## Background
A municipal sewer utility inspects its pipes from manhole to manhole. Its two-person crews need a tethered pipe inspection crawler with a turnable camera, a cable reel and a tablet, all carried in a van. The utility buys by public tender and repairs its equipment in its own depot, with hand tools.

## Goals
- Work in round pipes of 200 to 600 mm inside diameter, up to 130 m from the reel.
- Drive at 9 m/min or more, and climb 15° against 30 N of cable drag.
- Look at any point round the wall, and to 100° off straight ahead. A full turn of the view takes 10 s at most. Light: at least 600 lm.
- Show the distance travelled to within 0.5 %.
- Wind the cable in evenly with at least 130 N, however full the reel is.
- Without power, let one person hoist the crawler by hand with no more than 120 N.
- Run from a 48 V battery for at least an hour at the rated 190 W.

## Constraints
- Crawler: at most 12 kg, and 500 mm long without its cable plug. Whole set: at most 50 kg.
- The reel, without the tablet, fits a van bay 700 mm deep, 500 mm wide and 450 mm high. One person can roll it.
- Sewage, grit and spray. The crawler stays tight under 10 m of water. Sewers are ventilated and gas-tested first, so no explosion rating is asked.
- The crawler takes 700 N on any one wheel when set down hard on a flat floor, and a 300 N sideways knock at the front of the camera head.
- The crews' lowering rope ends in a DIN 5299 snap hook of up to 8 mm.
- Cable and wheels can be changed in the depot.
- 200 sets a year, at a tender price of no more than €18,000 a set.

The designer's answer:

## What the pipe and the rope ask for
I plan on a crawler weight of 104 N. On 15° it needs 104 × sin 15° + 30 = 57 N of thrust. The hardest structural cases are 700 N on one wheel and 300 N across the head. The reel must hoist the same 104 N, by motor or by hand.

## Fitting a 200 mm bore
Four 110 mm tyres stand 159 mm apart over their outer faces. With their 4.5 mm shoulders they pass a bore of 190 mm. In a 200 mm pipe they ride on their lower shoulders, and the head's axis, 8 mm above the axles, lies within 1 mm of the pipe's centre.

Two 68 mm wheels sit between them. They hang 7 mm below the hull, so a ridge 21 to 28 mm high meets a driven wheel and not the belly.

| Choice | Taken | Rejected, and why |
|---|---|---|
| Camera height | fixed head | a lift centres the view in large pipes, but adds sealed joints, mass and cost |
| Wheel drive | one motor a side, lengthwise | a 62 mm motor across the 74 mm hull leaves 12 mm inside it for gears and bearings |
| Cable supply | 48 V straight down | 24 V through 4 Ω delivers at most 24² / (4 × 4) = 36 W; the crawler takes 55 W |
| Drum drive | belt and freewheel | with a fixed drive, the hand crank would have to turn motor and brake |
| Cable laying | self-reversing screw | a separate motor needs its own driver and end sensors |

## One motor, three wheels
Each motor turns its middle axle through 2:1 bevels. Five 40-tooth, module 1 spur gears link the three axles of a side. After losses a side gives 2.5 N m at 32 rpm: 2 × 2.5 / 0.055 = 91 N, and π × 0.11 × 32 = 11 m/min.

At the 5 N m peak a tooth carries 5 / 0.02 = 250 N. On the 5 mm face that is about 130 MPa, low for case-hardened steel.

Each axle runs in a 6901 and a 6903 bearing, 17.5 mm apart. The outer one sits in a boss that reaches into the hub, which shortens the overhang to 29 mm. A load of 700 N puts 1,160 N on the inner bearing and 1,860 N on the outer, or 1,380 and 2,080 N from the tread's outer edge, against static ratings of 1.46 and 2.55 kN. The 12 mm journal under the gear then sees about 110 MPa at its keyseat; 303 yields at 190 MPa.

The bearing shoulders lie 24.2 mm apart round a 24 mm stack. Tolerances take at most 2 × 0.05 + 2 × 0.03 = 0.16 mm of this play, so the cover never clamps the bearings.

## A head that rolls without end
One crossed-roller bearing, 25 × 41 × 8 mm, carries the fork. A knock of 300 N at the front, 147 mm ahead of it with the camera turned, gives 300 + 2 × 300 × 147 / 33 = 3.0 kN, against 3.8 kN. Two 4 mm ball bearings in the same length would stand 4 mm apart and take 300 × 147 / 4 = 11 kN each.

Both head motors give 0.3 N m. A 3:1 pair makes 0.8 N m of roll after losses, and 2.2:1 makes 0.5 N m of pan. An unbalance of 1.6 kg at 5 mm asks 0.08 N m of roll; the rest is for seal drag, which has to be measured. At 45°/s a full turn takes 8 s.

The pod fills the fork's gap, so the pan motor lies across the fork's root and reaches the pan axis through two idlers. A ledge stops the pod just beyond 120°.

## Water out, leads through
Every turning shaft that leaves the crawler's dry inside runs in X-rings, which seal both ways: the hull is filled with gas under pressure, yet deep water can press harder from outside. Each ring is shut in its groove and squeezed 13 %. Most static joints have 1.5 mm O-rings.

Leads run from the tail socket to the main board, through a 12-way slip ring to the board in the fork's right arm, then through a hollow trunnion to the camera.

## 150 m of cable in a van bay
Seven layers of 28 turns on a 160 mm core hold 129 m, which is too short. Eight hold 152 m on a 272 mm coil, inside 290 mm flanges. I take 150 m of cable; with nine turns left on the core, 145 m are usable.

The drum gets 20 N m: 20 / 0.1325 = 151 N when full, 240 N when empty. Its slowest winding, 15 m/min, still outruns the crawler. The 150 mm crank needs 104 × 132.5 / 150 = 92 N, before friction.

The level-wind screw has a 20 mm lead and turns at 21/60 of drum speed, so the carriage moves 7 mm a turn, one cable width. A 63.7 mm wheel on an encoder counts 200 mm of cable a turn.

The winch can drag the reel over a wet floor, so two eyes at the rear take a strap to the van.

## Materials and processes at 200 sets a year
The price rules out large moulds. Tooling is limited to the tyre moulds and one forming tool for the control box.

| Pieces | Material | Process and what it asks |
|---|---|---|
| Tub, lid | stainless 304 | milled; resists sewage, and its weight gives grip |
| Side covers, fork, pod, head base | aluminium 6061, anodised | turned and milled; threads and seats masked |
| Axles, trunnions, pins | stainless 303 | turned, most fits ground |
| Wheel-drive spur gears | 16MnCr5 | hobbed, case-hardened |
| Head gears | brass C360; pan gear stainless 303 | turned, hobbed |
| Wheel hubs, rims | aluminium 6061 | turned, drilled |
| Tyres | natural rubber | pressed in two-plate moulds |
| Reel side plates | aluminium 6061, 4 mm | laser cut, edges broken |
| Panels, floor | steel DC01, 2 mm | laser cut and folded; clinch nuts give threads |
| Motor bed | aluminium 6061, 12 mm | milled; takes the belt's pull |
| Control box | ABS | vacuum formed, 3° draft |
| Cable rollers, sheaves | acetal | turned |

Bought: gearmotors, bevels, bearings, slip rings, freewheel, reversing screw with nut, encoder, camera, battery, cable, crank and tablet.

## Building it, and opening it again
In the crawler, axles go in first, then bevels, motors, idlers and side covers. The finished head follows, then the main board, lid and wheels. Idlers and covers slide on by hand, so they come off the same way.

The reel is built up on its right plate. The left plate goes on late and is the one to take off for a belt. The control box is wired on the bench, and five coded plugs join it to the reel. The cable's inner clamp and plug are reached with the lid off.

## Check against the brief
- **Pipes, 200 to 600 mm: met.** Bores under 190 mm are too tight. At 600 mm the camera sits about 227 mm below centre, the price of having no lift.
- **Reach: met,** 145 m against 130 m. **Speed: met,** 11 m/min against 9 on the flat, and about 10.7 m/min in a 200 mm pipe, where the tyres roll on their shoulders.
- **15° slope:** 91 N of thrust against 57 N, but the tyres need a grip of 57 / (104 × cos 15°) = 0.57, which slime is unlikely to give. They must get studs or more bite. Grip on slime is to be tested.
- **View: met** for angle, endless roll and 120° of pan against 100°. A turn in 8 s against 10 s holds only while seal drag stays under 0.8 − 0.08 = 0.72 N m.
- **Light:** eight LEDs of 110 lm, about 700 lm past the lenses; to be tested.
- **Distance:** the nominal wheel size is 0.06 % off; slip is to be tested.
- **Winding pull:** 151 N at the full drum; the loss over sheaves and gate is to be tested, as is even laying.
- **Hand hoist:** 92 N before friction; to be tested.
- **Battery: met,** 48 V × 6 Ah / 190 W = 1.5 h against 1 h.
- **Mass:** about 10.6 kg for the crawler and 45 kg in all, both estimates to be weighed.
- **Crawler length: met,** 435 mm, or 447 mm with the camera turned, against 500 mm.
- **Van bay: met,** about 602 × 417 × 375 mm in 700 × 500 × 450 mm, with handle, strap eyes, stowed crank and cable loop. **Rolling: met,** on two wheels and a pull handle.
- **10 m of water, sewage, grit and spray:** to be tested, with seal wear and corrosion where aluminium meets stainless.
- **700 N on a wheel, 300 N on the head: met,** by the workings above; a fork arm sees about 50 MPa and yields at 240 MPa.
- **Rope hook:** 9 mm free under the pin in a 10 mm slot passes straight 8 mm wire. The hook's bend needs more room: its fit must be drawn, and the pin raised to suit, as only 2.5 mm of steel part the slot from the tail socket's thread below.
- **Depot repairs: met;** a worn large tyre is changed with its rim, by five screws, and the cable at its plugs and clamp.
- **Price: not costed;** to be worked out against €18,000 before release. Folded panels, laser-cut plates, bought drives and the formed box serve it.

The weak spot is cable life. The sheaves bend the 7 mm cable to a radius of 24.5 mm and the gate rollers to 9.5 mm, tighter than a cable maker likes. This stays open: the carriage needs larger sheaves and rollers, or a cable whose maker allows these radii. The crawler is normally lowered on the rope, and the cable should run over a roller at the manhole.

design.py (build123d, millimetres) builds the pieces and their assembly, and ends with product, the parts list, where each made piece names the folder of its shop programs. Its other words: bodies: what moves as one, the first standing still; joins: how the copies of a body hold; joints: a tree, each at 0 in the pose drawn; loose: taken away before the rest moves; stops: copies that meet at the end of a range; couples: gears, screws, belts and cables; rolls: how it runs on the floor; springs: their two ends; cables: drawn only; order: each copy with the way it comes from, and how far; show: about six seconds of the product at work; along: threaded on before the wire is fixed; yearly: how many are made in a year; spec: the ratings, loads, sizes and flows of such a product; drives: what moves each axis; tools: tool points with their payload; tolerances: datums, sizes and fits that matter, by piece. Part 1 of 5:

FILE: design.py
"""Pipe inspection system: six-hub crawler with a roll-and-pan camera head, cable reel with level wind, tablet."""
import math
from functools import cache

from build123d import *


# ---------------------------------------------------------------- crawler: X forward, Y left, Z up, origin on the middle axle
CRAWLER_AT, CRAWLER_HEADING = (170, -125), 218
BODY_L, BODY_W, BODY_TOP, BODY_BOTTOM = 260, 74, 46, -27
TOP_BEVEL, BOTTOM_BEVEL, END_BEVEL = 10, 4, 2
LID_L, LID_Z, SEAM = 214, 35, 0.2
BAY_L, BAY_W, BAY_R, BAY_FLOOR, BAY_ROOF = 200, 38, 8.5, -18, 42
LID_SCREWS = [(x, y) for x in (-88, -44, 0, 44, 88) for y in (-28, 28)]
LID_SCREW_SEAT, ACCESSORY_HOLES = 40.5, (-47, 76)
NOSE_SCREWS, NOSE_GROOVE = [(112, -17), (112, 17)], (117, 126, 3, 0.6)  # keep silt out of the threads for an extra lamp, whose feet lie in the grooves: from, to, width, depth
CORD, GROOVE_W, GROOVE_DEPTH = 1.5, 2, 1.15  # the hull's static seals are 1.5 mm O-rings, squeezed 23 %
X_CORD, X_GROOVE_W, X_GROOVE_DEPTH, X_GAP = 1.78, 2, 1.55, 0.1  # its shafts turn in X-rings, which seal both ways, each shut in a groove and squeezed 13 %
LID_SEAL = (BAY_L + 6.4, BAY_W + 6, BAY_R + 3)
AXLE_PITCH = 80
AXLES, IDLERS = (AXLE_PITCH, 0, -AXLE_PITCH), (AXLE_PITCH / 2, -AXLE_PITCH / 2)
SPUR_MODULE, SPUR_TEETH, SPUR_ROOM, GEAR_BORE = 1, 40, 21.7, 12.03
CASE_FLOOR, CASE_FACE, COVER_H = 25, 32.5, 54  # the gear case, from the mid-plane
SPUR_FROM, AXLE_SPUR_FROM, SPUR_TO = CASE_FLOOR + 0.5, CASE_FLOOR + 1.5, CASE_FACE - 1
COVER_SCREW_Z = 21.5
COVER_SCREWS = [(x, z) for x in (-101, -60, -20, 20, 60, 101) for z in (-COVER_SCREW_Z, COVER_SCREW_Z)]
AXLE_BEARING, WHEEL_BEARING, IDLER_BEARING = (12, 24, 6), (17, 30, 7), (6, 13, 5)  # 6901, 6903 and 686
AXLE_BEARING_AT, WHEEL_BEARING_AT = 20, 37  # they reach their static ratings, 1.46 and 2.55 kN, at 880 and 960 N on the wheel
AXLE_SEALS, SEAL_LAND_D, BOSS_D, BOSS_FACE = (46.2, 49.1), 16.5, 34, 51  # the cover's boss reaches into the hub; grease lies between its two seals
COLLAR_D, GEAR_HUB_D, GEAR_HUB_TO, HUB_BORE, AXLE_END, DRIVE_END = 14.5, 20, 35.5, 12, 61.5, 8
IDLER_SHIM = (6.1, 8, 0.8)  # DIN 988
PIN_SEAT, PIN_SLOT = (6.02, 3, 0.3), 1  # the idler pins dowel the cover, one in a hole and one in a slot that points at it: width, depth, lead-in, and what the slot is longer
GEAR_HUB_FROM, JOURNAL_END, HUB_SEAT, HUB_RECESS_D = AXLE_BEARING_AT + AXLE_BEARING[2], WHEEL_BEARING_AT + WHEEL_BEARING[2], BOSS_FACE + 0.5, BOSS_D + 1.6
AXLE_FLOAT, TURNED_BAND, SEAT_BAND = 0.2, 0.05, 0.03  # end float, so that the cover never clamps an axle's bearings; gear hub and collar keep within the first band, the seats' shoulders within the second
TUB_SHOULDER, COVER_SHOULDER = AXLE_BEARING_AT - AXLE_FLOAT / 2, JOURNAL_END + AXLE_FLOAT / 2
GEAR_KEY, HUB_KEY, BEVEL_KEY = (4, 8, 30.8), (4, 8, 56.8), (4, 8, 14)  # DIN 6885: width, length, place on the axle
BEVEL_TEETH, BEVEL_PINION_TEETH, BEVEL_FACE, BEVEL_SET = 30, 15, 5, 15.5  # module 1
PINION_BEARING, PINION_BEARING_X = (10, 19, 5), 16.5  # 6800, close behind the teeth: it takes 340 N, and leaves the gearmotor 110 N at its own bearing
PINION_HOUSING_D, PINION_HOUSING_PCD, PINION_HOUSING_TURN, PINION_SPIGOT_L = 32, 26, 25, 3
MOTOR_D, MOTOR_L, MOTOR_Y, MOTOR_PCD, MOTOR_PILOT = 28, 62, 2, 22, 12
BRACKET_X, BRACKET_T, BRACKET_TOP, BRACKET_SCREW_Z = 26, 6, 22, 10
BRACKET_W, FINISH_PASS = BAY_W - 0.1, 0.02  # its edges and the bay's walls are each finished in one set-up, within this: it always slides in
MOTOR_FACE = BRACKET_X + BRACKET_T / 2
PCB, MAIN_BOARD, MAIN_BOARD_T, BOARD_SCREW_Y = 1.6, (160, 35), 2, 11
MAIN_PLUGS = {"tether": (-74.5, 6), "rear camera": (-75, -9), "right motor": (-50, -3), "left motor": (52, -3), "roll motor": (76, -9), "head": (76, 6)}
SOCKET_Z, TAIL_PORT_Y, TAIL_PORT_Z = 16, 12, -9
LOCK_THREAD, LOCK_PITCH, LOCK_L = 24, 1.5, 8  # the plug's nut screws onto the socket
TOW_X, TOW_Z, TOW_SLOT, TOW_SEAT = -123, 40, (19, 10, 17.5), 15  # 9 mm free under the pin and ahead of it, for a DIN 5299 snap hook up to 8 mm

# Wheels: distances along the axle from the mid-plane
TYRE_D, TYRE_FROM, TYRE_TO, TYRE_BLOCKS = 110, 59.5, 79.5, 32
RIM_D, RIM_SEAT_D, RIM_FACE, RIM_WEB, RIM_HOLES_PCD = 88, 85, 80, 3, 62
SMALL_D, SMALL_BLOCKS, HUB_D, HUB_CORE_D = 68, 20, 54, 48
RING_FROM, RING_TO, HUB_FLANGE, HUB_FACE, SPIGOT_D, SPIGOT_END = 39, 42, 57, 59, 18, 62
WHEEL_BOLTS, WHEEL_PCD, BEAD_PCD, BEAD_SEAT = 5, 28, 41, 55.2

# Head: distances along the crawler's X; the roll axis lies HEAD_Z over the axles
HEAD_Z, HEAD_D, NOSE = 8, 90, BODY_L / 2
NECK_D, NECK_END, NECK_SEAL_X, NECK_SCREW_X = 64, 114, 117, 124
NECK_SEAL_D, NECK_STEP, NECK_HOLE = 63, 120, (5.1, 3.2)  # stepped, so that the O-ring passes the screw holes untouched
BASE_FACE, FLUTES, FLUTE_R, FLUTE_DEPTH = 166, 14, 6.5, 1.8
BASE_BORE, ROLL_BEARING, ROLL_BEARING_X = 52, (25, 41, 8), 146  # crossed rollers, RB2508: 400 N across the nose reach its static rating of 3.8 kN
ROLL_LAND_D, ROLL_SEALS, ROLL_CLAMP_D, ROLL_PROUD = 29, (159, 163.5), 35.5, 0.1  # its outer ring stands proud of the seat, so that the carrier clamps it
FINE_MODULE, PINION_TEETH, ROLL_TEETH, PAN_TEETH = 0.5, 20, 60, 44
ROLL_OFFSET = FINE_MODULE * (PINION_TEETH + ROLL_TEETH) / 2
SERVO_D, SERVO_L, SERVO_PCD, SERVO_WALL = 16, 38, 13, 4  # both head gearmotors
CARRIER_X, ROLL_GEAR_X, ROLL_GEAR_PCD, ROLL_GEAR_SCREWS, SPINDLE_END = 133, 140.5, 20, 6, 147.7
ROLL_GEAR_GAP = 0.2  # the gear's spigot ends short of the spindle, so that its screws clamp the bearing's inner ring
CARRIER_PCD, CARRIER_SCREWS, CARRIER_THREAD = 46.5, 5, 8
SLIP_D, SLIP_L, SLIP_PCD = 12.5, 20, 17.5
SLEEVE_D, SLEEVE_L, FUNNEL_X, SPINDLE_BORE = 9, 6, CARRIER_X + SLIP_L + 0.5, 14  # the slip ring's plugs, JST SH 4 and 5 (6.6 across their corners), pass the bore
SLEEVE_X = FUNNEL_X + 0.3 * (SPINDLE_BORE - SLEEVE_D)
FORK_X, FORK_DISC, FORK_ROOT, FORK_TIP, FORK_H, FORK_GAP, GAP_BEVEL = 166.5, 182, 202.5, 272, 56, 50, 1.5
FLANGE_D, FLANGE_T, FLANGE_PCD, FLANGE_SEAL_D = 48, 4, 39, 29
ARM_FACE, ARM_COVER_FROM, ARM_COVER_TO = 33, 167.5, 268
ARM_SCREWS, ARM_SCREW_SEAT = [(x, z) for x in (174, 212, 250) for z in (-22.5, 22.5)], 36
ARM_ROOM, ARM_SEAL, ARM_ROOM_X, ARM_ROOF = (90, 28, 3), (94.2, 33, 5.5), 217.3, 38.6
ARM_CHANNEL, ARM_CHANNEL_W = 42.3, 16  # 7.8 mm of room over the head board, for its plugs and its 4.5 mm coil
PAN_X = 250
PAN_BEARING, PAN_SEAL_Y, TRUNNION_D, TRUNNION_BORE, TRUNNION_COLLAR_D = (12, 18, 4), 26.9, 10, 6.5, 13.6  # 6701
TRUNNION_CORD, TRUNNION_GROOVE_W, TRUNNION_GROOVE_D, TRUNNION_SEAL_Y = 1, 1.5, 8.4, 22  # the trunnions slide into the pod on O-rings
TRUNNION_SET_Y, TRUNNION_FLAT, TRUNNION_FLAT_W = 17.5, 4.4, 3.4  # and set screws from its open front lock them on a sunk flat
PAN_STOP = (3, 2.4)  # a ledge in the fork's root, which the pod's brow meets at 121 degrees
DOWEL_HOLE = 3.98  # for pressed 4 mm dowels
PAN_STEP = FINE_MODULE * PAN_TEETH
PAN_IDLERS = (PAN_X - 2 * PAN_STEP, PAN_X - PAN_STEP)
PAN_MOTOR_X = PAN_IDLERS[0] - FINE_MODULE * (PAN_TEETH + PINION_TEETH) / 2
WIRE_X, WIRE_ROOM_X, TIP_WIRE_Y, TIP_WIRE_Z = 176.5, 180, 30, 12
LEAD_HOLE, LEAD_GROOVE, LEAD_GROOVE_DEPTH, LEAD_KEEPERS = 2.8, 2.5, 3.2, (188, 215, 240)  # sinks the left lamp's lead under the pan gears
LEAD_WAY, SUNK_LEAD_Y = [(WIRE_X, 0), (WIRE_X, 6), (WIRE_X + 6, TIP_WIRE_Z), (PAN_X + 6, TIP_WIRE_Z)], ARM_FACE - LEAD_GROOVE_DEPTH + LEAD_HOLE / 2
HEAD_BOARD, HEAD_BOARD_X, HEAD_BOARD_T, HEAD_BOARD_SCREWS = (52, 26), 214, 1, [(-10.5, -9.5), (22.5, -9.5)]
HEAD_BOARD_SEAT = ARM_FACE + 0.5  # on its insulating pad
HEAD_PLUGS = {"power": (-22.5, -5.5), "signals": (-22.5, 5), "pan motor": (-12, -2.7), "left lamp": (-12, 2.7), "pod": (20, -2.7), "video": (20, 2.7), "right lamp": (22.3, 9)}
CAP_L, CAP_ROUND, TIP_LAMP_Y, TIP_LAMP_Z, LENS_D, LENS_T = 12, 6, 35.5, 10, 10, 3
CAP_SCREWS, CAP_SCREW_SEAT = [(30, -21.5), (30, 21.5)], 8
LAMP_BOARD, LAMP_BOARD_T, LAMP_LEAD, LAMP_PAD = (26, 7.5), 0.8, (2.8, 1.5), -0.8
LED_BASE, LED_DOME = 0.8, (3.4, 1.7)  # 3535 emitter

# Camera pod: from the pan axis
POD_W, POD_R, CROWN_W, CROWN_R, CROWN_SEAM, POD_SPLIT = 49, 37, 32, 44, (1.1, 0.6), 18
POD_ROOM, POD_BACK, POD_LEDGE, POD_SEAL = (30, 38, 6.5), -26, 13.5, (66, 43)
FACE_X, FACE_H, BROW_H, EYE_D, EYE_X = 28, 64, 75, 42, 32.5
FACE_SCREWS, FACE_SCREW_SEAT = [(y, z) for y in (-20.3, 20.3) for z in (-27.5, 27.5)], 25
BAR_Z, BAR_LENS, BAR_FLOOR = 30.5, (28, 10, 3), 21.5
BAR_WIRE = (BAR_Z - LAMP_LEAD[1], LAMP_LEAD[0])  # under the hole in the lamp board
WINDOW_D, WINDOW_T, WINDOW_X, WINDOW_SEAL_D = 30.8, 3, 23.5, 24.5
BEZEL_D, BEZEL_THREAD, BEZEL_FROM, BEZEL_TO, SPANNER_R = 40, 32, 27, 35, 17.75
SPANNER_HOLE = (1.5, 1.2)
CAMERA_W, CAMERA_SCREW_Z = 26, 19.5

# ---------------------------------------------------------------- reel: x across, y to the rear, z up from the floor
INNER, PLATE_T, REEL_BOTTOM, REEL_TOP, REEL_DEPTH, PLATE_R = 176, 4, 28, 350, 560, 125
PLATE_EDGE = 0.4  # what the side plates' cut edges are broken by
REAR_Y, REAR_STEP = 535, (205, 228)
REAR_TOP, LID_NOTCH = REEL_TOP - 2.5, (6, 23)
RECESS_Z, RECESS_DEPTH = 255, 48  # the rear panel steps in behind the carry bar: 51 mm for the hand
SHEET, BEND_R, FLANGE = 2, 2, 22
PANEL_TOP, PANEL_LIP, REEL_LID_Y, LID_LIP = 186, 12, 125, 26
SCREW_IN = 14  # screw line of a side flange, from the panel's outer face
FRONT_EARS, LID_EARS, FLOOR_EARS, REAR_EARS = (28, 150), (137, 560), (28, 390), (84, 240)
FRONT_SCREWS = [(SCREW_IN, z) for z in (44, 136)]
TOP_SCREWS = [(y, REEL_TOP - SCREW_IN) for y in (160, 355, 545)]
FLOOR_SCREWS = [(y, REEL_BOTTOM + SCREW_IN) for y in (42, 209, 376)]
REAR_SCREWS = [(REAR_Y - SCREW_IN, z) for z in (98, 226)]
PANEL_SCREWS = FRONT_SCREWS + TOP_SCREWS + FLOOR_SCREWS + REAR_SCREWS
FLOOR_FROM, FLOOR_TO, WHEEL_NOTCH = 4, FLOOR_EARS[1], (148, 472, 78)  # room for the trolley wheels: from x, from y, up to z
BED_FROM, BED_TO, BED_T = FLOOR_TO + 2, REAR_Y - 4, 12  # takes the belt's pull from the motor to both side plates
BED_SCREWS = [(y, REEL_BOTTOM + 7) for y in (402, 432, 462)]
CROSS_BAR, GUIDE_ROD, CARRY_BAR = (58, 313), (93, 313), (548, 300)
ANCHOR = (548, 268)  # eyes for a strap to the van, level with the tether
BAR_SIZE, ROD_D = 20, 12
CLIPS, LIP_HOLES, CLIP_Z = (-117, -75), (0, 75, 117), 336
FEET, FOOT_D = [(-130, 36), (130, 36)], 40
TROLLEY, TROLLEY_W = (515, 38), 20
HANDLE_SCREWS = [(x, y) for x in (-70, 70) for y in (150, 430)]
GRIP_Y, GRIP_W, GRIP_BUTTON = -36, 16, (40, 9)
DRUM, DRUM_W, DRUM_FLANGE_D, DRUM_FLANGE_T, CORE_D, CORE_WALL = (289, 189), 196, 290, 5, 160, 3
TIE_RODS, TIE_D, HUB_FLANGE_D, HUB_FLANGE_T, HUB_PCD = 4, 10, 50, 6, 38
TIE_L = DRUM_W - 0.5  # short, so that the flanges are drawn onto the core
TIE_PCD, DRUM_SIDE = CORE_D - 2 * CORE_WALL - TIE_D, DRUM_W / 2 + DRUM_FLANGE_T
TETHER_D, LAYERS = 7, 8
LAY_R = (CORE_D + TETHER_D) / 2
ENTRY_FROM, ENTRY_TO, ENTRY_W, ENTRY_EYE = 122, 160, 9, 17  # the tether's inner end slants out through a slot in the flange, whose eye passes its plug
CLAMP, CLAMP_AT, CLAMP_GROOVE, CLAMP_SCREWS = (28, 26, 12), (-LAY_R, 0), (7.5, 6), (-9, 9)  # squeezes its jacket 1 mm onto the flange; nine turns stay on the core as well
JOINT_D, JOINT_L, JOINT_Y, JOINT_BEND, JOINT_STUD = 15, 40, -53, 40, (20, -68)  # it plugs into the slip ring's lead on the flange's outer face, in reach with the lid off
P_CLIP_W, P_CLIP_T = 12, 1
JOINT_Z, CLAMP_STUDS = DRUM_SIDE + P_CLIP_T + JOINT_D / 2, [(CLAMP_AT[0] + x, CLAMP_AT[1]) for x in CLAMP_SCREWS]
COUPLING, COUPLING_L = 12, 7  # M12 x 1 of IEC 61076-2, on every plug in the reel
TERMINAL_BOX, TERMINAL_BOX_AT = (30, 34, 37), (0, 54, 28.5)  # on the slip ring
COIL_D = CORE_D + 2 * LAYERS * TETHER_D  # 8 layers of 28 turns: 152 m
DRUM_BEARING, SCREW_BEARING, HOUSING_T = (20, 42, 12), (10, 26, 8), 14  # 6004 and 6000
DRUM_HOUSING_D, DRUM_HOUSING_PCD, SCREW_HOUSING_D, SCREW_HOUSING_PCD, STAY_R = 72, 58, 48, 37, 28
HOUSING_FACE = INNER - HOUSING_T
RING_SEAT_D, BOSS_L, BOSS_SCREW_SEAT, BOSS_SEAM = 25, 34, 11, (18, 1.1, 0.6)
CRANK_R, CRANK_HUB, CRANK_ARM, CRANK_GRIP, CRANK_GRIP_Z = 150, (28, 32), (24, 9), (15, 85), 42
CRANK_SQUARE, SQUARE_D, SQUARE_L, SHAFT_END = 14, 18, 10, 204  # DIN 79; it lies sunk in the boss, so that nothing turns outside the case
EJECTOR, EJECTOR_PIN_D = (10, 30), 4  # pushes the crank off the square as soon as the hand lets go
CRANK_AT, CRANK_CLIPS, CRANK_CLIP, CRANK_CLIP_H = (236, 296), (175, 218), (12, 14, 0.6), 12  # the crank is carried by its grip, outside the right plate
DRUM_TURN = 55
LEVEL, SCREW_D, SCREW_LEAD, SCREW_TURNS = (70, 189), 16, 20, 10
NUT_PLAY, WIPER = 0.2, (15.8, 22, 3)  # a wiper in each end of the nut sweeps the tether's drip off the screw
BELT_PITCH, BIG_PULLEY, SMALL_PULLEY, LEVEL_BELT, DRIVE_BELT = 5, 60, 21, (-153, 9), (-120, 15)  # 5 mm pitch: middle, width
FREEWHEEL = (20, 47, 14)  # CSK20PP, in the drum's pulley
FREEWHEEL_X = -DRIVE_BELT[0] - FREEWHEEL[2] / 2
DRUM_KEY, RING_KEY, WINCH_KEY = (6, 13, -DRIVE_BELT[0]), (3, 14, -DRIVE_BELT[0]), (4, 25, 22.5)
GUARD_R, GUARD_L, GUARD_W, GUARD_MOUTH = 56, 66, 51, 97
GUARD_SCREWS = [(y, z) for y in (35, 59) for z in (-52.2, 52.2)]
WINCH, WINCH_D, WINCH_L, WINCH_PCD, WINCH_FACE, MOUNT_T = (486, 88), 60, 165, 48, -102, 4
RELEASE_X, RELEASE_HOLE = 47, 20  # the knob that lifts the brake, to pay out without power
MOUNT_W, MOUNT_FOOT, MOUNT_SCREWS = 76, 70, [(x, y) for x in (-84, -46) for y in (-26, 26)]
MOUNT_H, BELT_TAKE_UP = WINCH[1] - REEL_BOTTOM - BED_T, 6.5
BATTERY, BATTERY_Y, BATTERY_SCREWS = (240, 90, 68), 96, [(x, y) for x in (-128, 128) for y in (-30, 30)]
REEL_BOARD, REEL_BOARD_AT, STANDOFF = (120, 80), (-85, 187), 8
REEL_BOARD_SCREWS = [(x, y) for x in (-55, 55) for y in (-35, 35)]
REEL_PLUGS = {"battery": (15, 33), "stop": (-30, 33), "brake stop": (-44, 33), "drum power": (-30, -33), "drum control": (-5, -33), "tether": (53, 14), "radio": (53, -14), "encoder": (-53, 0)}
RADIO, RADIO_AT, RADIO_SCREWS = (90, 60, 24), (89, 177), (-52, 52)
STOP_AT, SWITCH_AT, FUSE_AT, CHARGE_AT, AERIAL_AT = (2, 208), (62, 220), (95, 220), (2, 160), (132, 220)
BOX, BOX_Z, BOX_RIM, BOX_WALL, BOX_DRAFT = (330, 124, 54), 187, 13, 2.3, 3
BOX_SCREWS = [(x, y) for x in (-150, -75, 0, 75, 150) for y in (-55.5, 55.5)] + [(-158.5, 0), (158.5, 0)]
GASKET_T, GASKET_FITTED, SOCKET_THREAD, SOCKET_BACK, SOCKET_NOSE = 3, 2, 12, 8, 13
ELBOW_Z, ELBOW_L = 26, 32  # of the angled plugs
# The box is wired and shut on the bench; its sockets lie beside the drum, where a hand reaches them from above: x, y and the way that the plug's lead leaves
BOX_SOCKETS = {"drum power": (-128, -26, -15), "drum control": (-128, 0, -15), "encoder": (-128, 26, 90), "battery": (125, -20, -90), "tether": (125, 15, 45)}
REAR_NUTS = [(RADIO_AT[0] + x, RADIO_AT[1]) for x in RADIO_SCREWS] + [(x, BOX_Z + y) for x, y in BOX_SCREWS]
PLUG, PLUG_D, PLUG_NOSE_D, PLUG_NOSE_L, PLUG_L, BOOT_L, HOLDER_TOP, HOLDER_H, HOLDER_SCREWS = (148, 29), 26, 20, 18, 66, 65, 175, 30, (152, 168)
PLUG_Z, PLUG_SCREWS = HOLDER_TOP + LOCK_L, [(-100, 38), (-100, 53), (-35, 56)]  # of the fibre clamp: angle, height
TABLET, SCREEN, TABLET_AT, TABLET_LEAN, SPEAKER, SPEAKER_X = (236, 156, 18), (210, 124), (8, 225), 20, (128, 6), 37

# Carriage: x from its middle
CARRIAGE_X, TRAVERSE = -68, (DRUM_W - TETHER_D) / 2
NUT_W, NUT_L, NUT_TOP, NUT_SCREWS = 35, 40, 207, [(-11, 57), (11, 57), (-11, 77), (11, 77)]
BLOCK_FROM, BLOCK_TO, BLOCK_TOP = 33, 84, 238
GATE_Y, GATE_X, GATE_ROLLER_D, GATE_PIN_D, GATE_SCREW_Z = 43, 12.5, 12, 5, 232
DECK_Z, DECK_T, DECK_W, DECK_TO = 292, 6, 70, 116
SLIDER_SCREWS = [(x, GUIDE_ROD[0] + y) for x in (-25, 25) for y in (-15.25, 15.25)]  # SC12LUU
CHEEK_T, CHEEK_FROM, CHEEK_TO, CHEEK_SCREWS, DECK_SCREWS = 8, 50, 140, [(67, 215), (67, 230)], (57.5, 67.5)
CHEEK_X = NUT_W / 2
COUNTER, COUNTER_D = (116, 233), 63.7  # 200 mm of tether a turn
ENCODER_D, ENCODER_L, ENCODER_PCD, ENCODER_SEAMS = 38, 38, 30, (5, 34)
TETHER_Z = COUNTER[1] + (COUNTER_D + TETHER_D) / 2
PRESS_D, PRESS_PIVOT_Y, PRESS_SPRING_Y, PRESS_STOP_Y, PRESS_ARM = 16, 78, 106, 98, (9, 10)
PRESS_Z, PRESS_DROP = TETHER_Z + (TETHER_D + PRESS_D) / 2, 3  # the arm rides on the tether; without it, it drops 3 degrees (2 mm) to its stop
PRESS_STOP_Z = PRESS_Z - (PRESS_STOP_Y - PRESS_PIVOT_Y) * math.tan(math.radians(PRESS_DROP)) - (PRESS_ARM[1] / 2 + 2) / math.cos(math.radians(PRESS_DROP))
GUIDE_D, GUIDE_RIM_D, GUIDE_W, GUIDE_GROOVE, GUIDE_PIN_D = 42, 48, 11, 8, 8  # two sheaves take the tether's pull, and keep it straight and level over the counter
GUIDES = [(60, TETHER_Z - (TETHER_D + GUIDE_D) / 2), (149, TETHER_Z + (TETHER_D + GUIDE_D) / 2)]
SHEAVE_SLOT = (GUIDE_W + 1, 35.5, 218.5)  # in the carriage block: width, front, floor
PRESS_X, SPRING_D, SPRING_SEAT = CHEEK_X - 0.5 - PRESS_ARM[0] / 2, 6, 3
SPRING_L = DECK_Z - PRESS_Z - PRESS_ARM[1] / 2 + 2 * SPRING_SEAT

# Clips that keep the leads off the drum
CLIP_H, LID_LEAD_X, LID_LEAD_CLIPS, PLATE_CLIP, CHEEK_CLIP = 4.6, 30, (160, 290, 420), (385, 243), (124, 283)
LOOM_X, LOOM_H, LOOM_CLIPS = 135, 6, (240, 350)

TIGHT_ON_SHAFT = (AXLE_BEARING, WHEEL_BEARING)  # both rings of the roll bearing are clamped; the other bearings are tight in their seats
BEARING_RELIEF = 0.3  # behind a seat, clear of the inner ring
PITCH = {2: 0.4, 2.5: 0.45, 3: 0.5, 4: 0.7, 5: 0.8, 6: 1, 10: 1.5}
CLEAR = {2: 2.4, 2.5: 2.9, 3: 3.4, 4: 4.5, 5: 5.5, 6: 6.6}
COUNTERBORE = {2: 4.4, 2.5: 5.3}  # more room round a cap screw's head than round its shank
CLINCH = {4: (5.4, 7.9), 5: (6.4, 8.7)}  # self-clinching nuts: hole in the sheet, and body
WIDE_WASHER = (5.3, 15, 1.2)  # ISO 7093
KEY_DEPTH, KEY_HEIGHT = {3: 1.8, 4: 2.5, 6: 2.5}, {3: 3, 4: 4, 6: 4}  # DIN 6885, by width; the 6 mm key is the low one of part 3
UP, DOWN = (Align.CENTER, Align.CENTER, Align.MIN), (Align.CENTER, Align.CENTER, Align.MAX)


# ================================================================ sketches and features
def plane(origin, normal, x=None):
    return Plane(origin, x_dir=x or ((0, 1, 0) if normal[0] else (1, 0, 0)), z_dir=normal)


def circle_of(pcd, count, start=0):
    return [(pcd / 2 * math.cos(a), pcd / 2 * math.sin(a)) for a in (math.radians(start + 360 * k / count) for k in range(count))]


def seat_d(bearing):
    """H7 for an outer ring that slides in, M7 for one that is pressed."""
    return round(bearing[1] + (0.012 if bearing in (*TIGHT_ON_SHAFT, ROLL_BEARING) else -0.012), 3)


def journal_d(bearing):
    """k5 for an inner ring that is pressed on, g6 for one that slides."""
    return round(bearing[0] + (0.006 if bearing in TIGHT_ON_SHAFT else -0.01), 3)


def pressed_d(hole_d):
    """0.5 % over its reamed hole, for a ground pin."""
    return round(1.005 * hole_d, 3)


def half_section(*corners):
    """A turned piece's half section in XZ: corners (r, z), or (r, z, chamfer)."""
    points = []
    for before, corner, after in zip(corners[-1:] + corners, corners, corners[1:] + corners[:1]):
        here = Vector(corner[0], 0, corner[1])
        points += [here + (Vector(n[0], 0, n[1]) - here).normalized() * corner[2] for n in (before, after)] if corner[2:] else [here]
    return Face(Wire.make_polygon(points))


class Drilling(BasePartObject):
    """A stepped hole that goes down from each location: corners (r, depth)."""

    def __init__(self, *corners):
        section = half_section((0, -corners[0][1]), *((r, -depth) for r, depth in corners), *([(0, -corners[-1][1])] if corners[-1][0] else []))
        super().__init__(Solid.revolve(section, 360, Axis.Z), mode=Mode.SUBTRACT)


def plain_hole(d, depth, lead=0.0):
    Drilling(*([(d / 2 + lead, 0), (d / 2, lead)] if lead else [(d / 2, 0)]), (d / 2, depth))


def drilled_hole(d, depth):
    Drilling((d / 2, 0), (d / 2, depth), (0, depth + 0.3 * d))


def tapped_hole(d, depth):
    core, drilled = d - PITCH[d], depth + 2 * PITCH[d]
    Drilling((d / 2, 0), (d / 2, depth), (core / 2, depth), (core / 2, drilled), (0, drilled + 0.3 * core))


def reamed_hole(d, depth):
    pilot = round(d - 0.2, 1)
    Drilling((d / 2, 0), (d / 2, depth), (pilot / 2, depth), (pilot / 2, depth + 0.6), (0, depth + 0.6 + 0.3 * pilot))


def counterbored_hole(d, depth, head_d, above):
    """From the seat of the screw's head."""
    Drilling((head_d / 2, -above), (head_d / 2, 0), (CLEAR[d] / 2, 0), (CLEAR[d] / 2, depth))


def countersunk_hole(d, depth):
    Drilling((1.12 * d, 0), (CLEAR[d] / 2, 1.12 * d - CLEAR[d] / 2), (CLEAR[d] / 2, depth))


def keyseat(key, shaft_d):
    width, length, at = key
    with BuildSketch(plane((shaft_d / 2 - KEY_DEPTH[width], 0, at), (1, 0, 0), (0, 0, 1))) as slot:
        SlotOverall(length, width)
    extrude(slot.sketch, width, mode=Mode.SUBTRACT)


def keyway_to(width, bore):
    return bore / 2 - KEY_DEPTH[width] + KEY_HEIGHT[width] + 0.2


def keyway(width, bore):
    Box(keyway_to(width, bore), width, 600, align=(Align.MIN, Align.CENTER, Align.CENTER), mode=Mode.SUBTRACT)


def tooth_half_angle(module, teeth, r):
    """Half a 20 degree involute tooth at radius r, with 0.08 module of backlash."""
    pitch_r, pressure = module * teeth / 2, math.radians(20)
    roll = math.acos(min(pitch_r * math.cos(pressure) / r, 1))
    return (math.pi / 2 - 0.08) / teeth + math.tan(pressure) - pressure - math.tan(roll) + roll


def gear_outline(module, teeth, z):
    pitch_r, step, edges = module * teeth / 2, 2 * math.pi / teeth, []
    root, foot, tip = pitch_r - 1.25 * module, pitch_r - module, pitch_r + module
    for k in range(teeth):
        at = lambda r, side, turn=0: Vector(r * math.cos(a := (k + turn) * step + side * tooth_half_angle(module, teeth, r)), r * math.sin(a), z)
        for three in ((at(foot, -1), at(pitch_r, -1), at(tip, -1)), (at(tip, -1), at(tip, 0), at(tip, 1)),
                      (at(tip, 1), at(pitch_r, 1), at(foot, 1)), (at(foot, 1), at(root, 0, 0.5), at(foot, -1, 1))):
            edges.append(Edge.make_three_point_arc(*three))
    return Face(Wire(edges))


def rounded_loop(length, width, radius):
    with BuildSketch() as loop:
        SlotOverall(length, width) if 2 * radius == width else RectangleRounded(length, width, radius)
    return loop.face().outer_wire()


def gear_case_loop():
    """The side cover's seal: round the five gears, and inside the screws between them."""
    r, edges = SPUR_ROOM + 2, []
    reach = math.hypot(AXLE_PITCH / 4, COVER_SCREW_Z)
    dx, dz = AXLE_PITCH / 4 * r / reach, COVER_SCREW_Z * r / reach
    for way in (1, -1):
        arcs = [((AXLE_PITCH - dx, dz), (AXLE_PITCH + r, 0), (AXLE_PITCH - dx, -dz))]
        for x in (AXLE_PITCH * k / 2 for k in range(-2, 2)):
            arcs.append(((x + dx, dz), (x + AXLE_PITCH / 4, COVER_SCREW_Z - reach + r), (x + AXLE_PITCH / 2 - dx, dz)))
            arcs += [((x - dx, dz), (x, r), (x + dx, dz))] if x > -AXLE_PITCH else []
        edges += [Edge.make_three_point_arc(*((way * u, way * v, 0) for u, v in arc)) for arc in arcs]
    return Wire.combine(edges)[0]


def seal_groove(loop, face):
    """An O-ring groove along a loop, sunk in a face."""
    outer, inner = sorted((loop.offset_2d(way * GROOVE_W / 2) for way in (1, -1)), key=lambda wire: -wire.length)
    extrude(face * Face(outer, [inner]), GROOVE_DEPTH, dir=-face.z_dir, mode=Mode.SUBTRACT)


def x_groove_d(shaft_d):
    return round(shaft_d + 2 * X_GROOVE_DEPTH, 2)


def sealed_bore(shaft_d, depth, *grooves):
    """A shaft's way through a wall, with an X-ring's groove at each of these depths."""
    r, root, half = shaft_d / 2 + X_GAP, x_groove_d(shaft_d) / 2, X_GROOVE_W / 2
    Drilling((r, 0), *[corner for at in sorted(grooves) for corner in ((r, at - half), (root, at - half), (root, at + half), (r, at + half))], (r, depth))


def hex_socket(across, top, depth):
    with BuildSketch(Plane.XY.offset(top)) as socket:
        RegularPolygon(across / 2, 6, major_radius=False)
    extrude(socket.sketch, -depth, mode=Mode.SUBTRACT)


# ================================================================ standard parts
def shank(d, length):
    return (d / 2, -length, 0.12 * d), (0, -length)


@cache
def make_cap_screw(d, length, head_h=None):
    head, socket = {2: (3.8, 1.5), 2.5: (4.5, 2), 3: (5.5, 2.5), 4: (7, 3), 5: (8.5, 4)}[d]
    with BuildPart() as screw:
        revolve(half_section((0, head_h or d), (head / 2, head_h or d, 0.08 * d), (head / 2, 0), (d / 2, 0), *shank(d, length)), Axis.Z)
        hex_socket(socket, head_h or d, 0.55 * d)
    return screw.part


@cache
def make_button_screw(d, length):
    head, socket = {3: (5.7, 2), 4: (7.6, 2.5), 5: (9.5, 3), 6: (10.5, 4)}[d]
    with BuildPart() as screw:
        with BuildSketch(Plane.XZ):
            with BuildLine():
                Polyline((head / 2, 0.08 * d), (head / 2, 0), (d / 2, 0), (d / 2, 0.12 * d - length), (0.38 * d, -length), (0, -length), (0, 0.55 * d), (0.4 * d, 0.55 * d))
                RadiusArc((0.4 * d, 0.55 * d), (head / 2, 0.08 * d), 0.7 * head)
            make_face()
        revolve(axis=Axis.Z)
        hex_socket(socket, 0.55 * d, 0.35 * d)
    return screw.part


@cache
def make_sunk_screw(d, length):
    with BuildPart() as screw:
        revolve(half_section((0, 0), (1.12 * d, 0), (d / 2, -0.62 * d), *shank(d, length)), Axis.Z)
        hex_socket({3: 2, 4: 2.5, 5: 3}[d], 0, 0.44 * d)
    return screw.part


@cache
def make_set_screw(d, length):
    with BuildPart() as screw:
        revolve(half_section((0, 0), (d / 2, 0), *shank(d, length)), Axis.Z)
        hex_socket(d / 2, 0, 0.4 * length)
    return screw.part


@cache
def make_ring(bore, outside, width):
    """Washers, wipers, standoffs and the fitted spring."""
    with BuildPart() as ring:
        Cylinder(outside / 2, width, align=UP)
        Cylinder(bore / 2, width, align=UP, mode=Mode.SUBTRACT)
    return ring.part


@cache
def make_clinch_nut(d):
    """The sheet's face at z = 0."""
    hole, body = CLINCH[d]
    with BuildPart() as nut:
        revolve(half_section((d / 2, -0.9), (hole / 2, -0.9), (hole / 2, 0), (body / 2, 0), (body / 2, 2), (d / 2, 2)), Axis.Z)
    return nut.part


@cache
def make_lock_nut():
    """ISO 10511 M4."""
    with BuildPart() as nut:
        with BuildSketch():
            RegularPolygon(3.5, 6, major_radius=False)
        extrude(amount=3.2)
        with Locations((0, 0, 3.2)):
            Cone(3.3, 2.8, 1.8, align=UP)
        Cylinder(2, 5, align=UP, mode=Mode.SUBTRACT)
    return nut.part


@cache
def make_disc(d, height):
    """Dowels, clinch studs and the window."""
    with BuildPart() as disc:
        Cylinder(d / 2, height, align=UP)
    return disc.part


def make_inner_ring(bore, outside, width):
    return make_ring(bore, bore + 0.32 * (outside - bore), width)


def make_outer_ring(bore, outside, width):
    return make_ring(bore + 0.32 * (outside - bore) + 0.4, outside, width)


@cache
def make_o_ring(mean_d, cord=CORD):
    with BuildPart() as ring:
        Torus(mean_d / 2, cord / 2)
    return ring.part


@cache
def make_x_ring(shaft_d):
    """Its middle at z = 0."""
    with BuildPart() as ring:
        with BuildSketch(Plane.XZ):
            with Locations(((shaft_d + X_GROOVE_DEPTH) / 2, 0)):
                RectangleRounded(X_CORD, X_CORD, 0.35)
                with PolarLocations(X_CORD / 2 + 0.3, 4):
                    Circle(0.5, mode=Mode.SUBTRACT)
        revolve(axis=Axis.Z)
    return ring.part


def make_laid_o_ring(loop):
    with BuildPart() as ring:
        with BuildSketch(Plane(loop @ 0, z_dir=loop % 0)):
            Circle(CORD / 2)
        sweep(path=loop)
    return ring.part


@cache
def make_key(width, length, at):
    with BuildPart() as key:
        with BuildSketch(plane((0, 0, at), (1, 0, 0), (0, 0, 1))):
            SlotOverall(length, width)
        extrude(amount=KEY_HEIGHT[width])
    return key.part


def make_slab(length, width, thickness, radius, holes=(), hole_d=3.2):
    """Bare circuit boards and flat lenses."""
    with BuildPart() as slab:
        with BuildSketch():
            RectangleRounded(length, width, radius)
            if holes:
                with Locations(*holes):
                    Circle(hole_d / 2, mode=Mode.SUBTRACT)
        extrude(amount=thickness)
    return slab.part


# ================================================================ crawler body
def body_section():
    half = BODY_W / 2
    side = [(half - BOTTOM_BEVEL, BODY_BOTTOM), (half, BODY_BOTTOM + BOTTOM_BEVEL), (half, BODY_TOP - TOP_BEVEL), (half - TOP_BEVEL, BODY_TOP)]
    return Face(Wire.make_polygon([(0, y, z) for y, z in side] + [(0, -y, z) for y, z in side[::-1]]))


def make_tub():
    with BuildPart() as tub:
        extrude(body_section(), NOSE, both=True)
        with BuildSketch(Plane.XZ):
            with Locations((NOSE, BODY_TOP), (-NOSE, BODY_TOP)):
                RegularPolygon(END_BEVEL, 4)
        extrude(amount=BODY_W, both=True, mode=Mode.SUBTRACT)
        with Locations(*[(x, y, BODY_TOP) for x, y in NOSE_SCREWS]):
            tapped_hole(3, 7)
        start, end, width, depth = NOSE_GROOVE
        with BuildSketch(Plane.XY.offset(BODY_TOP)):
            with Locations(*[((start + end) / 2, y) for _, y in NOSE_SCREWS]):
                SlotCenterToCenter(end - start, width)
        extrude(amount=-depth, mode=Mode.SUBTRACT)
        with Locations((0, 0, LID_Z)):
            Box(LID_L, BODY_W, BODY_TOP, align=UP, mode=Mode.SUBTRACT)
        with BuildSketch(Plane.XY.offset(BAY_FLOOR)):
            RectangleRounded(BAY_L, BAY_W, BAY_R)
        extrude(amount=LID_Z - BAY_FLOOR, mode=Mode.SUBTRACT)
        with Locations(*[(x, y, LID_Z) for x, y in LID_SCREWS]):
            tapped_hole(3, 7.5)
        for way in (1, -1):
            face, floor = (plane((0, way * y, 0), (0, way, 0), (-way, 0, 0)) for y in (CASE_FACE, CASE_FLOOR))
            with BuildSketch(face):
                with Locations((0, SEAM - 10)):
                    RectangleRounded(LID_L, COVER_H + 20, 5.5)
            extrude(amount=BODY_W, mode=Mode.SUBTRACT)
            with BuildSketch(floor):  # gear case
                with Locations(*[(x, 0) for x in AXLES + IDLERS]):
                    Circle(SPUR_ROOM)
            extrude(amount=CASE_FACE - CASE_FLOOR, mode=Mode.SUBTRACT)
            with Locations(*[face * Pos(x, z) for x, z in COVER_SCREWS]):
                tapped_hole(3, 6.5)
            with Locations(*[floor * Pos(x, 0) for x in AXLES]):
                plain_hole(seat_d(AXLE_BEARING), CASE_FLOOR - TUB_SHOULDER, 0.4)
                plain_hole(AXLE_BEARING[1] - 4, 7)
            with Locations(*[floor * Pos(x, 0) for x in IDLERS]):
                plain_hole(IDLER_BEARING[0], 7)
            with Locations(*[floor * Pos(x * BRACKET_X, z * BRACKET_SCREW_Z) for x in (1, -1) for z in (1, -1)]):
                countersunk_hole(3, 7)
            with Locations(plane((NECK_SCREW_X, way * BODY_W / 2, HEAD_Z), (0, way, 0))):
                plain_hole(5, 8)
        with Locations(plane((NOSE, 0, HEAD_Z), (1, 0, 0))):
            r, land, step = NECK_D / 2, NECK_SEAL_D / 2, NOSE - NECK_STEP
            Drilling((r + 1, 0), (r, 1), (r, step), (land + 0.4, step), (land, step + 0.4), (land, NOSE - NECK_END + 1))
        with BuildSketch(plane((NOSE, 0, 3.75), (1, 0, 0))):  # way for the roll motor and the head's leads
            SlotOverall(50.5, 22, rotation=90)
        extrude(amount=-37, mode=Mode.SUBTRACT)
        for d, pitch, y, z in ((20, 1.5, 0, SOCKET_Z), (12, 1, TAIL_PORT_Y, TAIL_PORT_Z), (12, 1, -TAIL_PORT_Y, TAIL_PORT_Z)):  # socket, valve, rear camera
            with Locations(plane((-NOSE, y, z), (-1, 0, 0))):
                Drilling((d / 2, 0), (d / 2, 13), ((d - pitch) / 2, 13), ((d - pitch) / 2, 36))
        with BuildSketch(Plane.XY.offset(BODY_TOP)):  # slot for the hook of the lowering rope; the tether pulls on its own plug
            with Locations((-NOSE, 0)):
                SlotOverall(2 * TOW_SLOT[0], TOW_SLOT[1])
        extrude(amount=-TOW_SLOT[2], mode=Mode.SUBTRACT)
        with Locations(plane((TOW_X, TOW_SEAT, TOW_Z), (0, 1, 0))):
            counterbored_hole(5, TOW_SEAT, 9, BODY_W / 2)
        with Locations(plane((TOW_X, -TOW_SLOT[1] / 2, TOW_Z), (0, 1, 0))):
            tapped_hole(5, 11.5)
    return tub.part


def make_lid():
    with BuildPart() as lid:
        extrude(body_section(), LID_L / 2 - SEAM, both=True)
        split(bisect_by=Plane.XY.offset(LID_Z))
        with BuildSketch(Plane.XY.offset(LID_Z)):
            RectangleRounded(BAY_L, BAY_W, BAY_R)
        extrude(amount=BAY_ROOF - LID_Z, mode=Mode.SUBTRACT)
        seal_groove(rounded_loop(*LID_SEAL), plane((0, 0, LID_Z), (0, 0, -1)))
        with Locations(*[(x, y, LID_SCREW_SEAT) for x, y in LID_SCREWS]):
            counterbored_hole(3, 6, 6, 6)
        with Locations(*[(x, 0, BODY_TOP) for x in ACCESSORY_HOLES]):
            plain_hole(4, 2)
    return lid.part


@cache
def make_side_cover():
    with BuildPart() as cover:
        with BuildSketch(Plane.XY.offset(CASE_FACE)):
            RectangleRounded(LID_L - 2 * SEAM, COVER_H, 5.5)
        extrude(amount=BODY_W / 2 - CASE_FACE)
        with Locations(*[(x, 0, BOSS_FACE) for x in AXLES]):
            Cylinder(BOSS_D / 2, BOSS_FACE - CASE_FACE, align=DOWN)
            sealed_bore(SEAL_LAND_D, BOSS_FACE - CASE_FACE, *[BOSS_FACE - at for at in AXLE_SEALS])
        inside = plane((0, 0, CASE_FACE), (0, 0, -1))
        with Locations(*[inside * Pos(x, 0) for x in AXLES]):
            plain_hole(seat_d(WHEEL_BEARING), COVER_SHOULDER - CASE_FACE, 0.4)
            plain_hole(WHEEL_BEARING[1] - 5, COVER_SHOULDER + BEARING_RELIEF - CASE_FACE)
        width, depth, lead_in = PIN_SEAT
        with Locations(inside * Pos(IDLERS[0], 0)):
            plain_hole(width, depth, lead_in)
        with BuildSketch(inside):
            with Locations((IDLERS[1], 0)):
                SlotCenterToCenter(PIN_SLOT, width)
        extrude(amount=-depth, mode=Mode.SUBTRACT)
        chamfer(edges(Select.LAST).group_by(Axis.Z)[0], lead_in)
        seal_groove(gear_case_loop(), inside)
        with Locations(*[(x, y, BODY_W / 2) for x, y in COVER_SCREWS]):
            countersunk_hole(3, 5)
    return cover.part


@cache
def make_axle(driven=False):
    inner, outer, start = journal_d(AXLE_BEARING) / 2, journal_d(WHEEL_BEARING) / 2, DRIVE_END if driven else AXLE_BEARING_AT
    with BuildPart() as axle:
        revolve(half_section((0, start), (inner, start, 0.5), (inner, GEAR_HUB_TO), (GEAR_HUB_D / 2, GEAR_HUB_TO), (GEAR_HUB_D / 2, WHEEL_BEARING_AT), (outer, WHEEL_BEARING_AT), (outer, JOURNAL_END),
                             (SEAL_LAND_D / 2, JOURNAL_END + 0.25), (SEAL_LAND_D / 2, HUB_SEAT, 0.6), (HUB_BORE / 2, HUB_SEAT, 0.3), (HUB_BORE / 2, AXLE_END, 0.5), (0, AXLE_END)), Axis.Z)
        with Locations((0, 0, AXLE_END)):
            tapped_hole(5, 8)
        keyseat(GEAR_KEY, AXLE_BEARING[0])
        keyseat(HUB_KEY, HUB_BORE)
        if driven:
            keyseat(BEVEL_KEY, AXLE_BEARING[0])
    return axle.part


@cache
def make_drive_axle():
    return make_axle(driven=True)


@cache
def make_axle_gear():
    with BuildPart() as gear:
        extrude(gear_outline(SPUR_MODULE, SPUR_TEETH, AXLE_SPUR_FROM), SPUR_TO - AXLE_SPUR_FROM)
        revolve(half_section((0, GEAR_HUB_FROM), (COLLAR_D / 2, GEAR_HUB_FROM), (COLLAR_D / 2, SPUR_TO), (GEAR_HUB_D / 2 + 0.8, SPUR_TO), (GEAR_HUB_D / 2, SPUR_TO + 0.8),
                             (GEAR_HUB_D / 2, GEAR_HUB_TO, 0.3), (0, GEAR_HUB_TO)), Axis.Z)
        with Locations((0, 0, GEAR_HUB_TO)):
            plain_hole(GEAR_BORE, GEAR_HUB_TO - GEAR_HUB_FROM, 0.3)
        keyway(GEAR_KEY[0], AXLE_BEARING[0])
    return gear.part


@cache
def make_idler_gear():
    with BuildPart() as gear:
        extrude(gear_outline(SPUR_MODULE, SPUR_TEETH, SPUR_FROM), SPUR_TO - SPUR_FROM)
        with Locations((0, 0, SPUR_TO)):
            plain_hole(seat_d(IDLER_BEARING), IDLER_BEARING[2], 0.3)
            plain_hole(11, 7)
    return gear.part


@cache
def make_idler_pin():
    r, seat, start, end = journal_d(IDLER_BEARING) / 2, SPUR_TO - IDLER_BEARING[2], BAY_W / 2 + 0.5, CASE_FACE + 2.5
    pressed = IDLER_BEARING[0] / 2 + 0.013
    with BuildPart() as pin:
        revolve(half_section((0, start), (pressed, start, 0.4), (pressed, CASE_FLOOR), (4, CASE_FLOOR), (4, seat), (r, seat), (r, end, 0.4), (0, end)), Axis.Z)
    return pin.part

def make_bevel_gear(teeth, mate, bore, hub_d, hub_end, neck, set_at=None, phase=0):
    """A stock module 1 bevel gear about Z, its apex at the origin. neck: diameter and end of the hub's turned-down part."""
    cone, distance = math.atan2(teeth, mate), math.hypot(teeth, mate) / 2
    toe, virtual = 1 - BEVEL_FACE / distance, teeth / math.cos(cone)
    on_back_cone = lambda h, size=1: (size * (teeth / 2 + h * math.cos(cone)), size * (mate / 2 - h * math.sin(cone)))
    flank = [(h, (virtual / 2 + h) * (math.pi / virtual - tooth_half_angle(1, virtual, virtual / 2 + h)) + 0.04) for h in (-1.25, -0.6, 0, 0.55, 1.15)]
    gap = lambda size: Wire.make_polygon([(on_back_cone(h, size)[0], way * w * size, on_back_cone(h, size)[1]) for way in (1, -1) for h, w in flank[::way]])
    heel, front = on_back_cone(-2), on_back_cone(-1.8, toe)
    with BuildPart() as gear:
        end = (neck[0] / 2, hub_end), (neck[0] / 2, neck[1], 0.2), (bore / 2, neck[1])
        revolve(half_section((bore / 2, front[1]), front, on_back_cone(1, toe), on_back_cone(1), heel, (hub_d / 2, heel[1]), (hub_d / 2, hub_end), *end), Axis.Z)
        if set_at:
            with Locations(plane((hub_d / 2, 0, set_at), (1, 0, 0))):
                plain_hole(3, hub_d / 2)
            keyway(BEVEL_KEY[0], bore)
        else:  # D bore
            with Locations((bore / 2 - 0.5, 0, front[1])):
                Box(1, 4, neck[1] - front[1], align=(Align.MIN, Align.CENTER, Align.MIN))
        with PolarLocations(0, teeth, phase):
            add(Solid.make_loft([gap(toe - 0.05), gap(1.05)], ruled=True), clean=False, mode=Mode.SUBTRACT)
    return gear.part


@cache
def make_bevel_wheel():
    return make_bevel_gear(BEVEL_TEETH, BEVEL_PINION_TEETH, GEAR_BORE, 24, 16.5, (COLLAR_D, AXLE_BEARING_AT - MOTOR_Y), BEVEL_SET - MOTOR_Y)


@cache
def make_bevel_pinion():
    return make_bevel_gear(BEVEL_PINION_TEETH, BEVEL_TEETH, 6.02, 12, PINION_BEARING_X, (PINION_BEARING[0] - 0.02, PINION_BEARING_X + PINION_BEARING[2]), phase=6)


@cache
def make_pinion_housing():
    """Its spigot and the motor's pilot share one bore of the bracket, which sets the two in line."""
    seat, relief, r, spigot = seat_d(PINION_BEARING) / 2, PINION_BEARING[1] / 2 - 1.5, PINION_HOUSING_D / 2, MOTOR_PILOT / 2 - 0.01
    shoulder, face = PINION_BEARING_X + PINION_BEARING[2], MOTOR_FACE - BRACKET_T
    with BuildPart() as housing:
        revolve(half_section((seat, PINION_BEARING_X, 0.3), (r, PINION_BEARING_X, 0.5), (r, face), (spigot, face), (spigot, face + PINION_SPIGOT_L, 0.4), (4.5, face + PINION_SPIGOT_L),
                             (4.5, shoulder + BEARING_RELIEF), (relief, shoulder + BEARING_RELIEF), (relief, shoulder), (seat, shoulder)), Axis.Z)
        with Locations(*[(x, y, face) for x, y in circle_of(PINION_HOUSING_PCD, 2, PINION_HOUSING_TURN)]):
            plain_hole(CLEAR[2.5], face - PINION_BEARING_X)
    return housing.part


@cache
def make_motor_bracket():
    """Across the bay: x is the crawler's Y, y its Z, z its X."""
    with BuildPart() as bracket:
        with BuildSketch(Plane.XY.offset(MOTOR_FACE)):
            with Locations((0, BAY_FLOOR)):
                Rectangle(BRACKET_W, BRACKET_TOP - BAY_FLOOR, align=(Align.CENTER, Align.MIN))
            chamfer(vertices().group_by(Axis.Y)[0], 1)
            with Locations((0, BRACKET_TOP + 7.5)):  # clears the board's tracks
                Circle(10, mode=Mode.SUBTRACT)
        extrude(amount=-BRACKET_T)
        front = plane((MOTOR_Y, 0, MOTOR_FACE - BRACKET_T), (0, 0, -1))
        with Locations(front):
            plain_hole(MOTOR_PILOT, BRACKET_T, 0.3)
        with Locations(*[(MOTOR_Y + x, y, MOTOR_FACE) for x, y in circle_of(PINION_HOUSING_PCD, 2, 90 + PINION_HOUSING_TURN)]):
            plain_hole(2.5, BRACKET_T)
        with Locations(*[front * Pos(x, y, -3.2) for x, y in circle_of(MOTOR_PCD, 4)]):
            counterbored_hole(3, 3, 6, 4)
        with Locations(*[plane((way * BRACKET_W / 2, z * BRACKET_SCREW_Z, BRACKET_X), (way, 0, 0)) for way in (1, -1) for z in (1, -1)]):
            tapped_hole(3, 7)
        with Locations(*[plane((way * BOARD_SCREW_Y, BRACKET_TOP, BRACKET_X), (0, 1, 0)) for way in (1, -1)]):
            tapped_hole(3, 5.5)
    return bracket.part


@cache
def make_gearmotor(d, length, pilot, shaft_d, pcd, screws, thread, start=0):
    """The case, its face at z = 0."""
    with BuildPart() as motor:
        revolve(half_section((0, -length), (d / 2 - 0.3, -length, 0.5), (d / 2 - 0.3, -length / 2), (d / 2, -length / 2), (d / 2, 0), (pilot / 2, 0), (pilot / 2, 1.5),
                             (shaft_d / 2 + 0.03, 1.5), (shaft_d / 2 + 0.03, -2 * shaft_d), (0, -2 * shaft_d)), Axis.Z)
        with Locations(*circle_of(pcd, screws, start)):
            plain_hole(thread, 2.2 * thread)
    return motor.part


@cache
def make_output_shaft(d, length, key=None):
    """A gearmotor's or encoder's output, with its flat or keyseat toward +x."""
    with BuildPart() as shaft:
        revolve(half_section((0, -2 * d), (d / 2, -2 * d), (d / 2, length, 0.3), (0, length)), Axis.Z)
        if key:
            keyseat(key, d)
        else:
            with Locations((d / 2 - 0.5, 0, 3)):
                Box(d, d, length, align=(Align.MIN, Align.CENTER, Align.MIN), mode=Mode.SUBTRACT)
    return shaft.part


def make_main_board():
    return make_slab(*MAIN_BOARD, MAIN_BOARD_T, 2, [(x * BRACKET_X, y * BOARD_SCREW_Y) for x in (1, -1) for y in (1, -1)])


def make_bulkhead(thread, across, nose_d, nose_l, mouth_d, mouth_depth, pins=0):
    """A fitting that screws into the tail on its own seal; its face at z = 0."""
    with BuildPart() as fitting:
        with BuildSketch():
            RegularPolygon(across / 2, 6, major_radius=False)
        extrude(amount=4)
        Cylinder(thread / 2, 11, align=DOWN)
        revolve(half_section((0, 0), (nose_d / 2, 0), (nose_d / 2, nose_l, 0.8), (0, nose_l)), Axis.Z)
        with Locations((0, 0, nose_l)):
            plain_hole(mouth_d, mouth_depth)
        if pins:
            with Locations(*[(x, y, nose_l - mouth_depth) for x, y in circle_of(mouth_d / 2, pins)]):
                Cylinder(0.75, 7, align=UP)
    return fitting.part


# ================================================================ wheels
@cache
def make_wheel_hub():
    with BuildPart() as hub:
        revolve(half_section((HUB_BORE / 2 + 0.01, HUB_SEAT, 0.5), (HUB_RECESS_D / 2, HUB_SEAT), (HUB_RECESS_D / 2, RING_TO), (HUB_CORE_D / 2, RING_TO, 0.5), (HUB_CORE_D / 2, HUB_FLANGE),
                             (HUB_D / 2, HUB_FLANGE), (HUB_D / 2, HUB_FACE, 0.5), (SPIGOT_D / 2 - 0.02, HUB_FACE), (SPIGOT_D / 2 - 0.02, SPIGOT_END, 0.4), (HUB_BORE / 2 + 0.01, SPIGOT_END)), Axis.Z)
        with Locations(*[(x, y, HUB_FACE) for x, y in circle_of(WHEEL_PCD, WHEEL_BOLTS)]):
            plain_hole(4, HUB_FACE - HUB_SEAT)
        with Locations(*[(x, y, BEAD_SEAT) for x, y in circle_of(BEAD_PCD, WHEEL_BOLTS, 180)]):
            counterbored_hole(2.5, 14, COUNTERBORE[2.5], 4)
        keyway(HUB_KEY[0], HUB_BORE)
    return hub.part


@cache
def make_bead_ring():
    with BuildPart() as ring:
        with BuildSketch(Plane.XY.offset(RING_FROM)):
            Circle(HUB_D / 2)
            Circle(HUB_RECESS_D / 2, mode=Mode.SUBTRACT)
            with Locations(*circle_of(BEAD_PCD, WHEEL_BOLTS, 180)):
                Circle(2.5 / 2, mode=Mode.SUBTRACT)
        extrude(amount=RING_TO - RING_FROM)
    return ring.part


def cut_tread(d, blocks, width, depth, start, end):
    with BuildSketch(Plane.XY.offset(start - 1)) as grooves:
        with PolarLocations(d / 2, blocks, 180 / blocks):
            Polygon((-depth, -0.38 * width), (1, -0.55 * width), (1, 0.55 * width), (-depth, 0.38 * width), align=None)
    extrude(grooves.sketch, end - start + 2, mode=Mode.SUBTRACT)


@cache
def make_small_tyre():
    start, end, lip, squeeze = RING_FROM + 0.3, HUB_FACE - 0.3, HUB_D / 2 + 0.1, 0.2
    bore = HUB_CORE_D / 2 - 0.5  # stretched 2 % over the hub
    with BuildPart() as tyre:
        revolve(half_section((bore, RING_TO - squeeze), (lip, RING_TO - squeeze), (lip, start), (SMALL_D / 2, start, 2.5), (SMALL_D / 2, end, 2.5),
                             (lip, end), (lip, HUB_FLANGE + squeeze), (bore, HUB_FLANGE + squeeze)), Axis.Z)
        cut_tread(SMALL_D, SMALL_BLOCKS, 3.6, 3, start, end)
    return tyre.part


@cache
def make_rim():
    web = HUB_FACE + RIM_WEB
    with BuildPart() as rim:
        revolve(half_section((SPIGOT_D / 2, HUB_FACE, 0.3), (RIM_SEAT_D / 2, HUB_FACE, 0.5), (RIM_SEAT_D / 2, RIM_FACE - 2), (RIM_D / 2, RIM_FACE - 2), (RIM_D / 2, RIM_FACE, 0.5),
                             (RIM_D / 2 - 4, RIM_FACE, 0.8), (RIM_D / 2 - 5, web, 1.5), (SPIGOT_D / 2, web)), Axis.Z)
        with Locations(*[(x, y, web) for pcd in (WHEEL_PCD, RIM_HOLES_PCD) for x, y in circle_of(pcd, WHEEL_BOLTS)]):
            plain_hole(CLEAR[4], RIM_WEB)
    return rim.part


@cache
def make_tyre():
    seat, lip = RIM_SEAT_D / 2 + 0.05, RIM_D / 2 + 0.1
    with BuildPart() as tyre:
        revolve(half_section((seat, TYRE_FROM), (TYRE_D / 2, TYRE_FROM), (TYRE_D / 2, TYRE_TO), (lip, TYRE_TO), (lip, RIM_FACE - 2), (seat, RIM_FACE - 2)), Axis.Z)
        fillet(edges().filter_by(GeomType.CIRCLE).group_by(SortBy.RADIUS)[-1], 4.5)
        cut_tread(TYRE_D, TYRE_BLOCKS, 4, 3.5, TYRE_FROM, TYRE_TO)
    return tyre.part


# ================================================================ head: round pieces lie about Z, with x up
BASE_FLOOR, ROLL_SHOULDER = ROLL_BEARING_X + ROLL_PROUD, ROLL_BEARING_X + ROLL_BEARING[2]
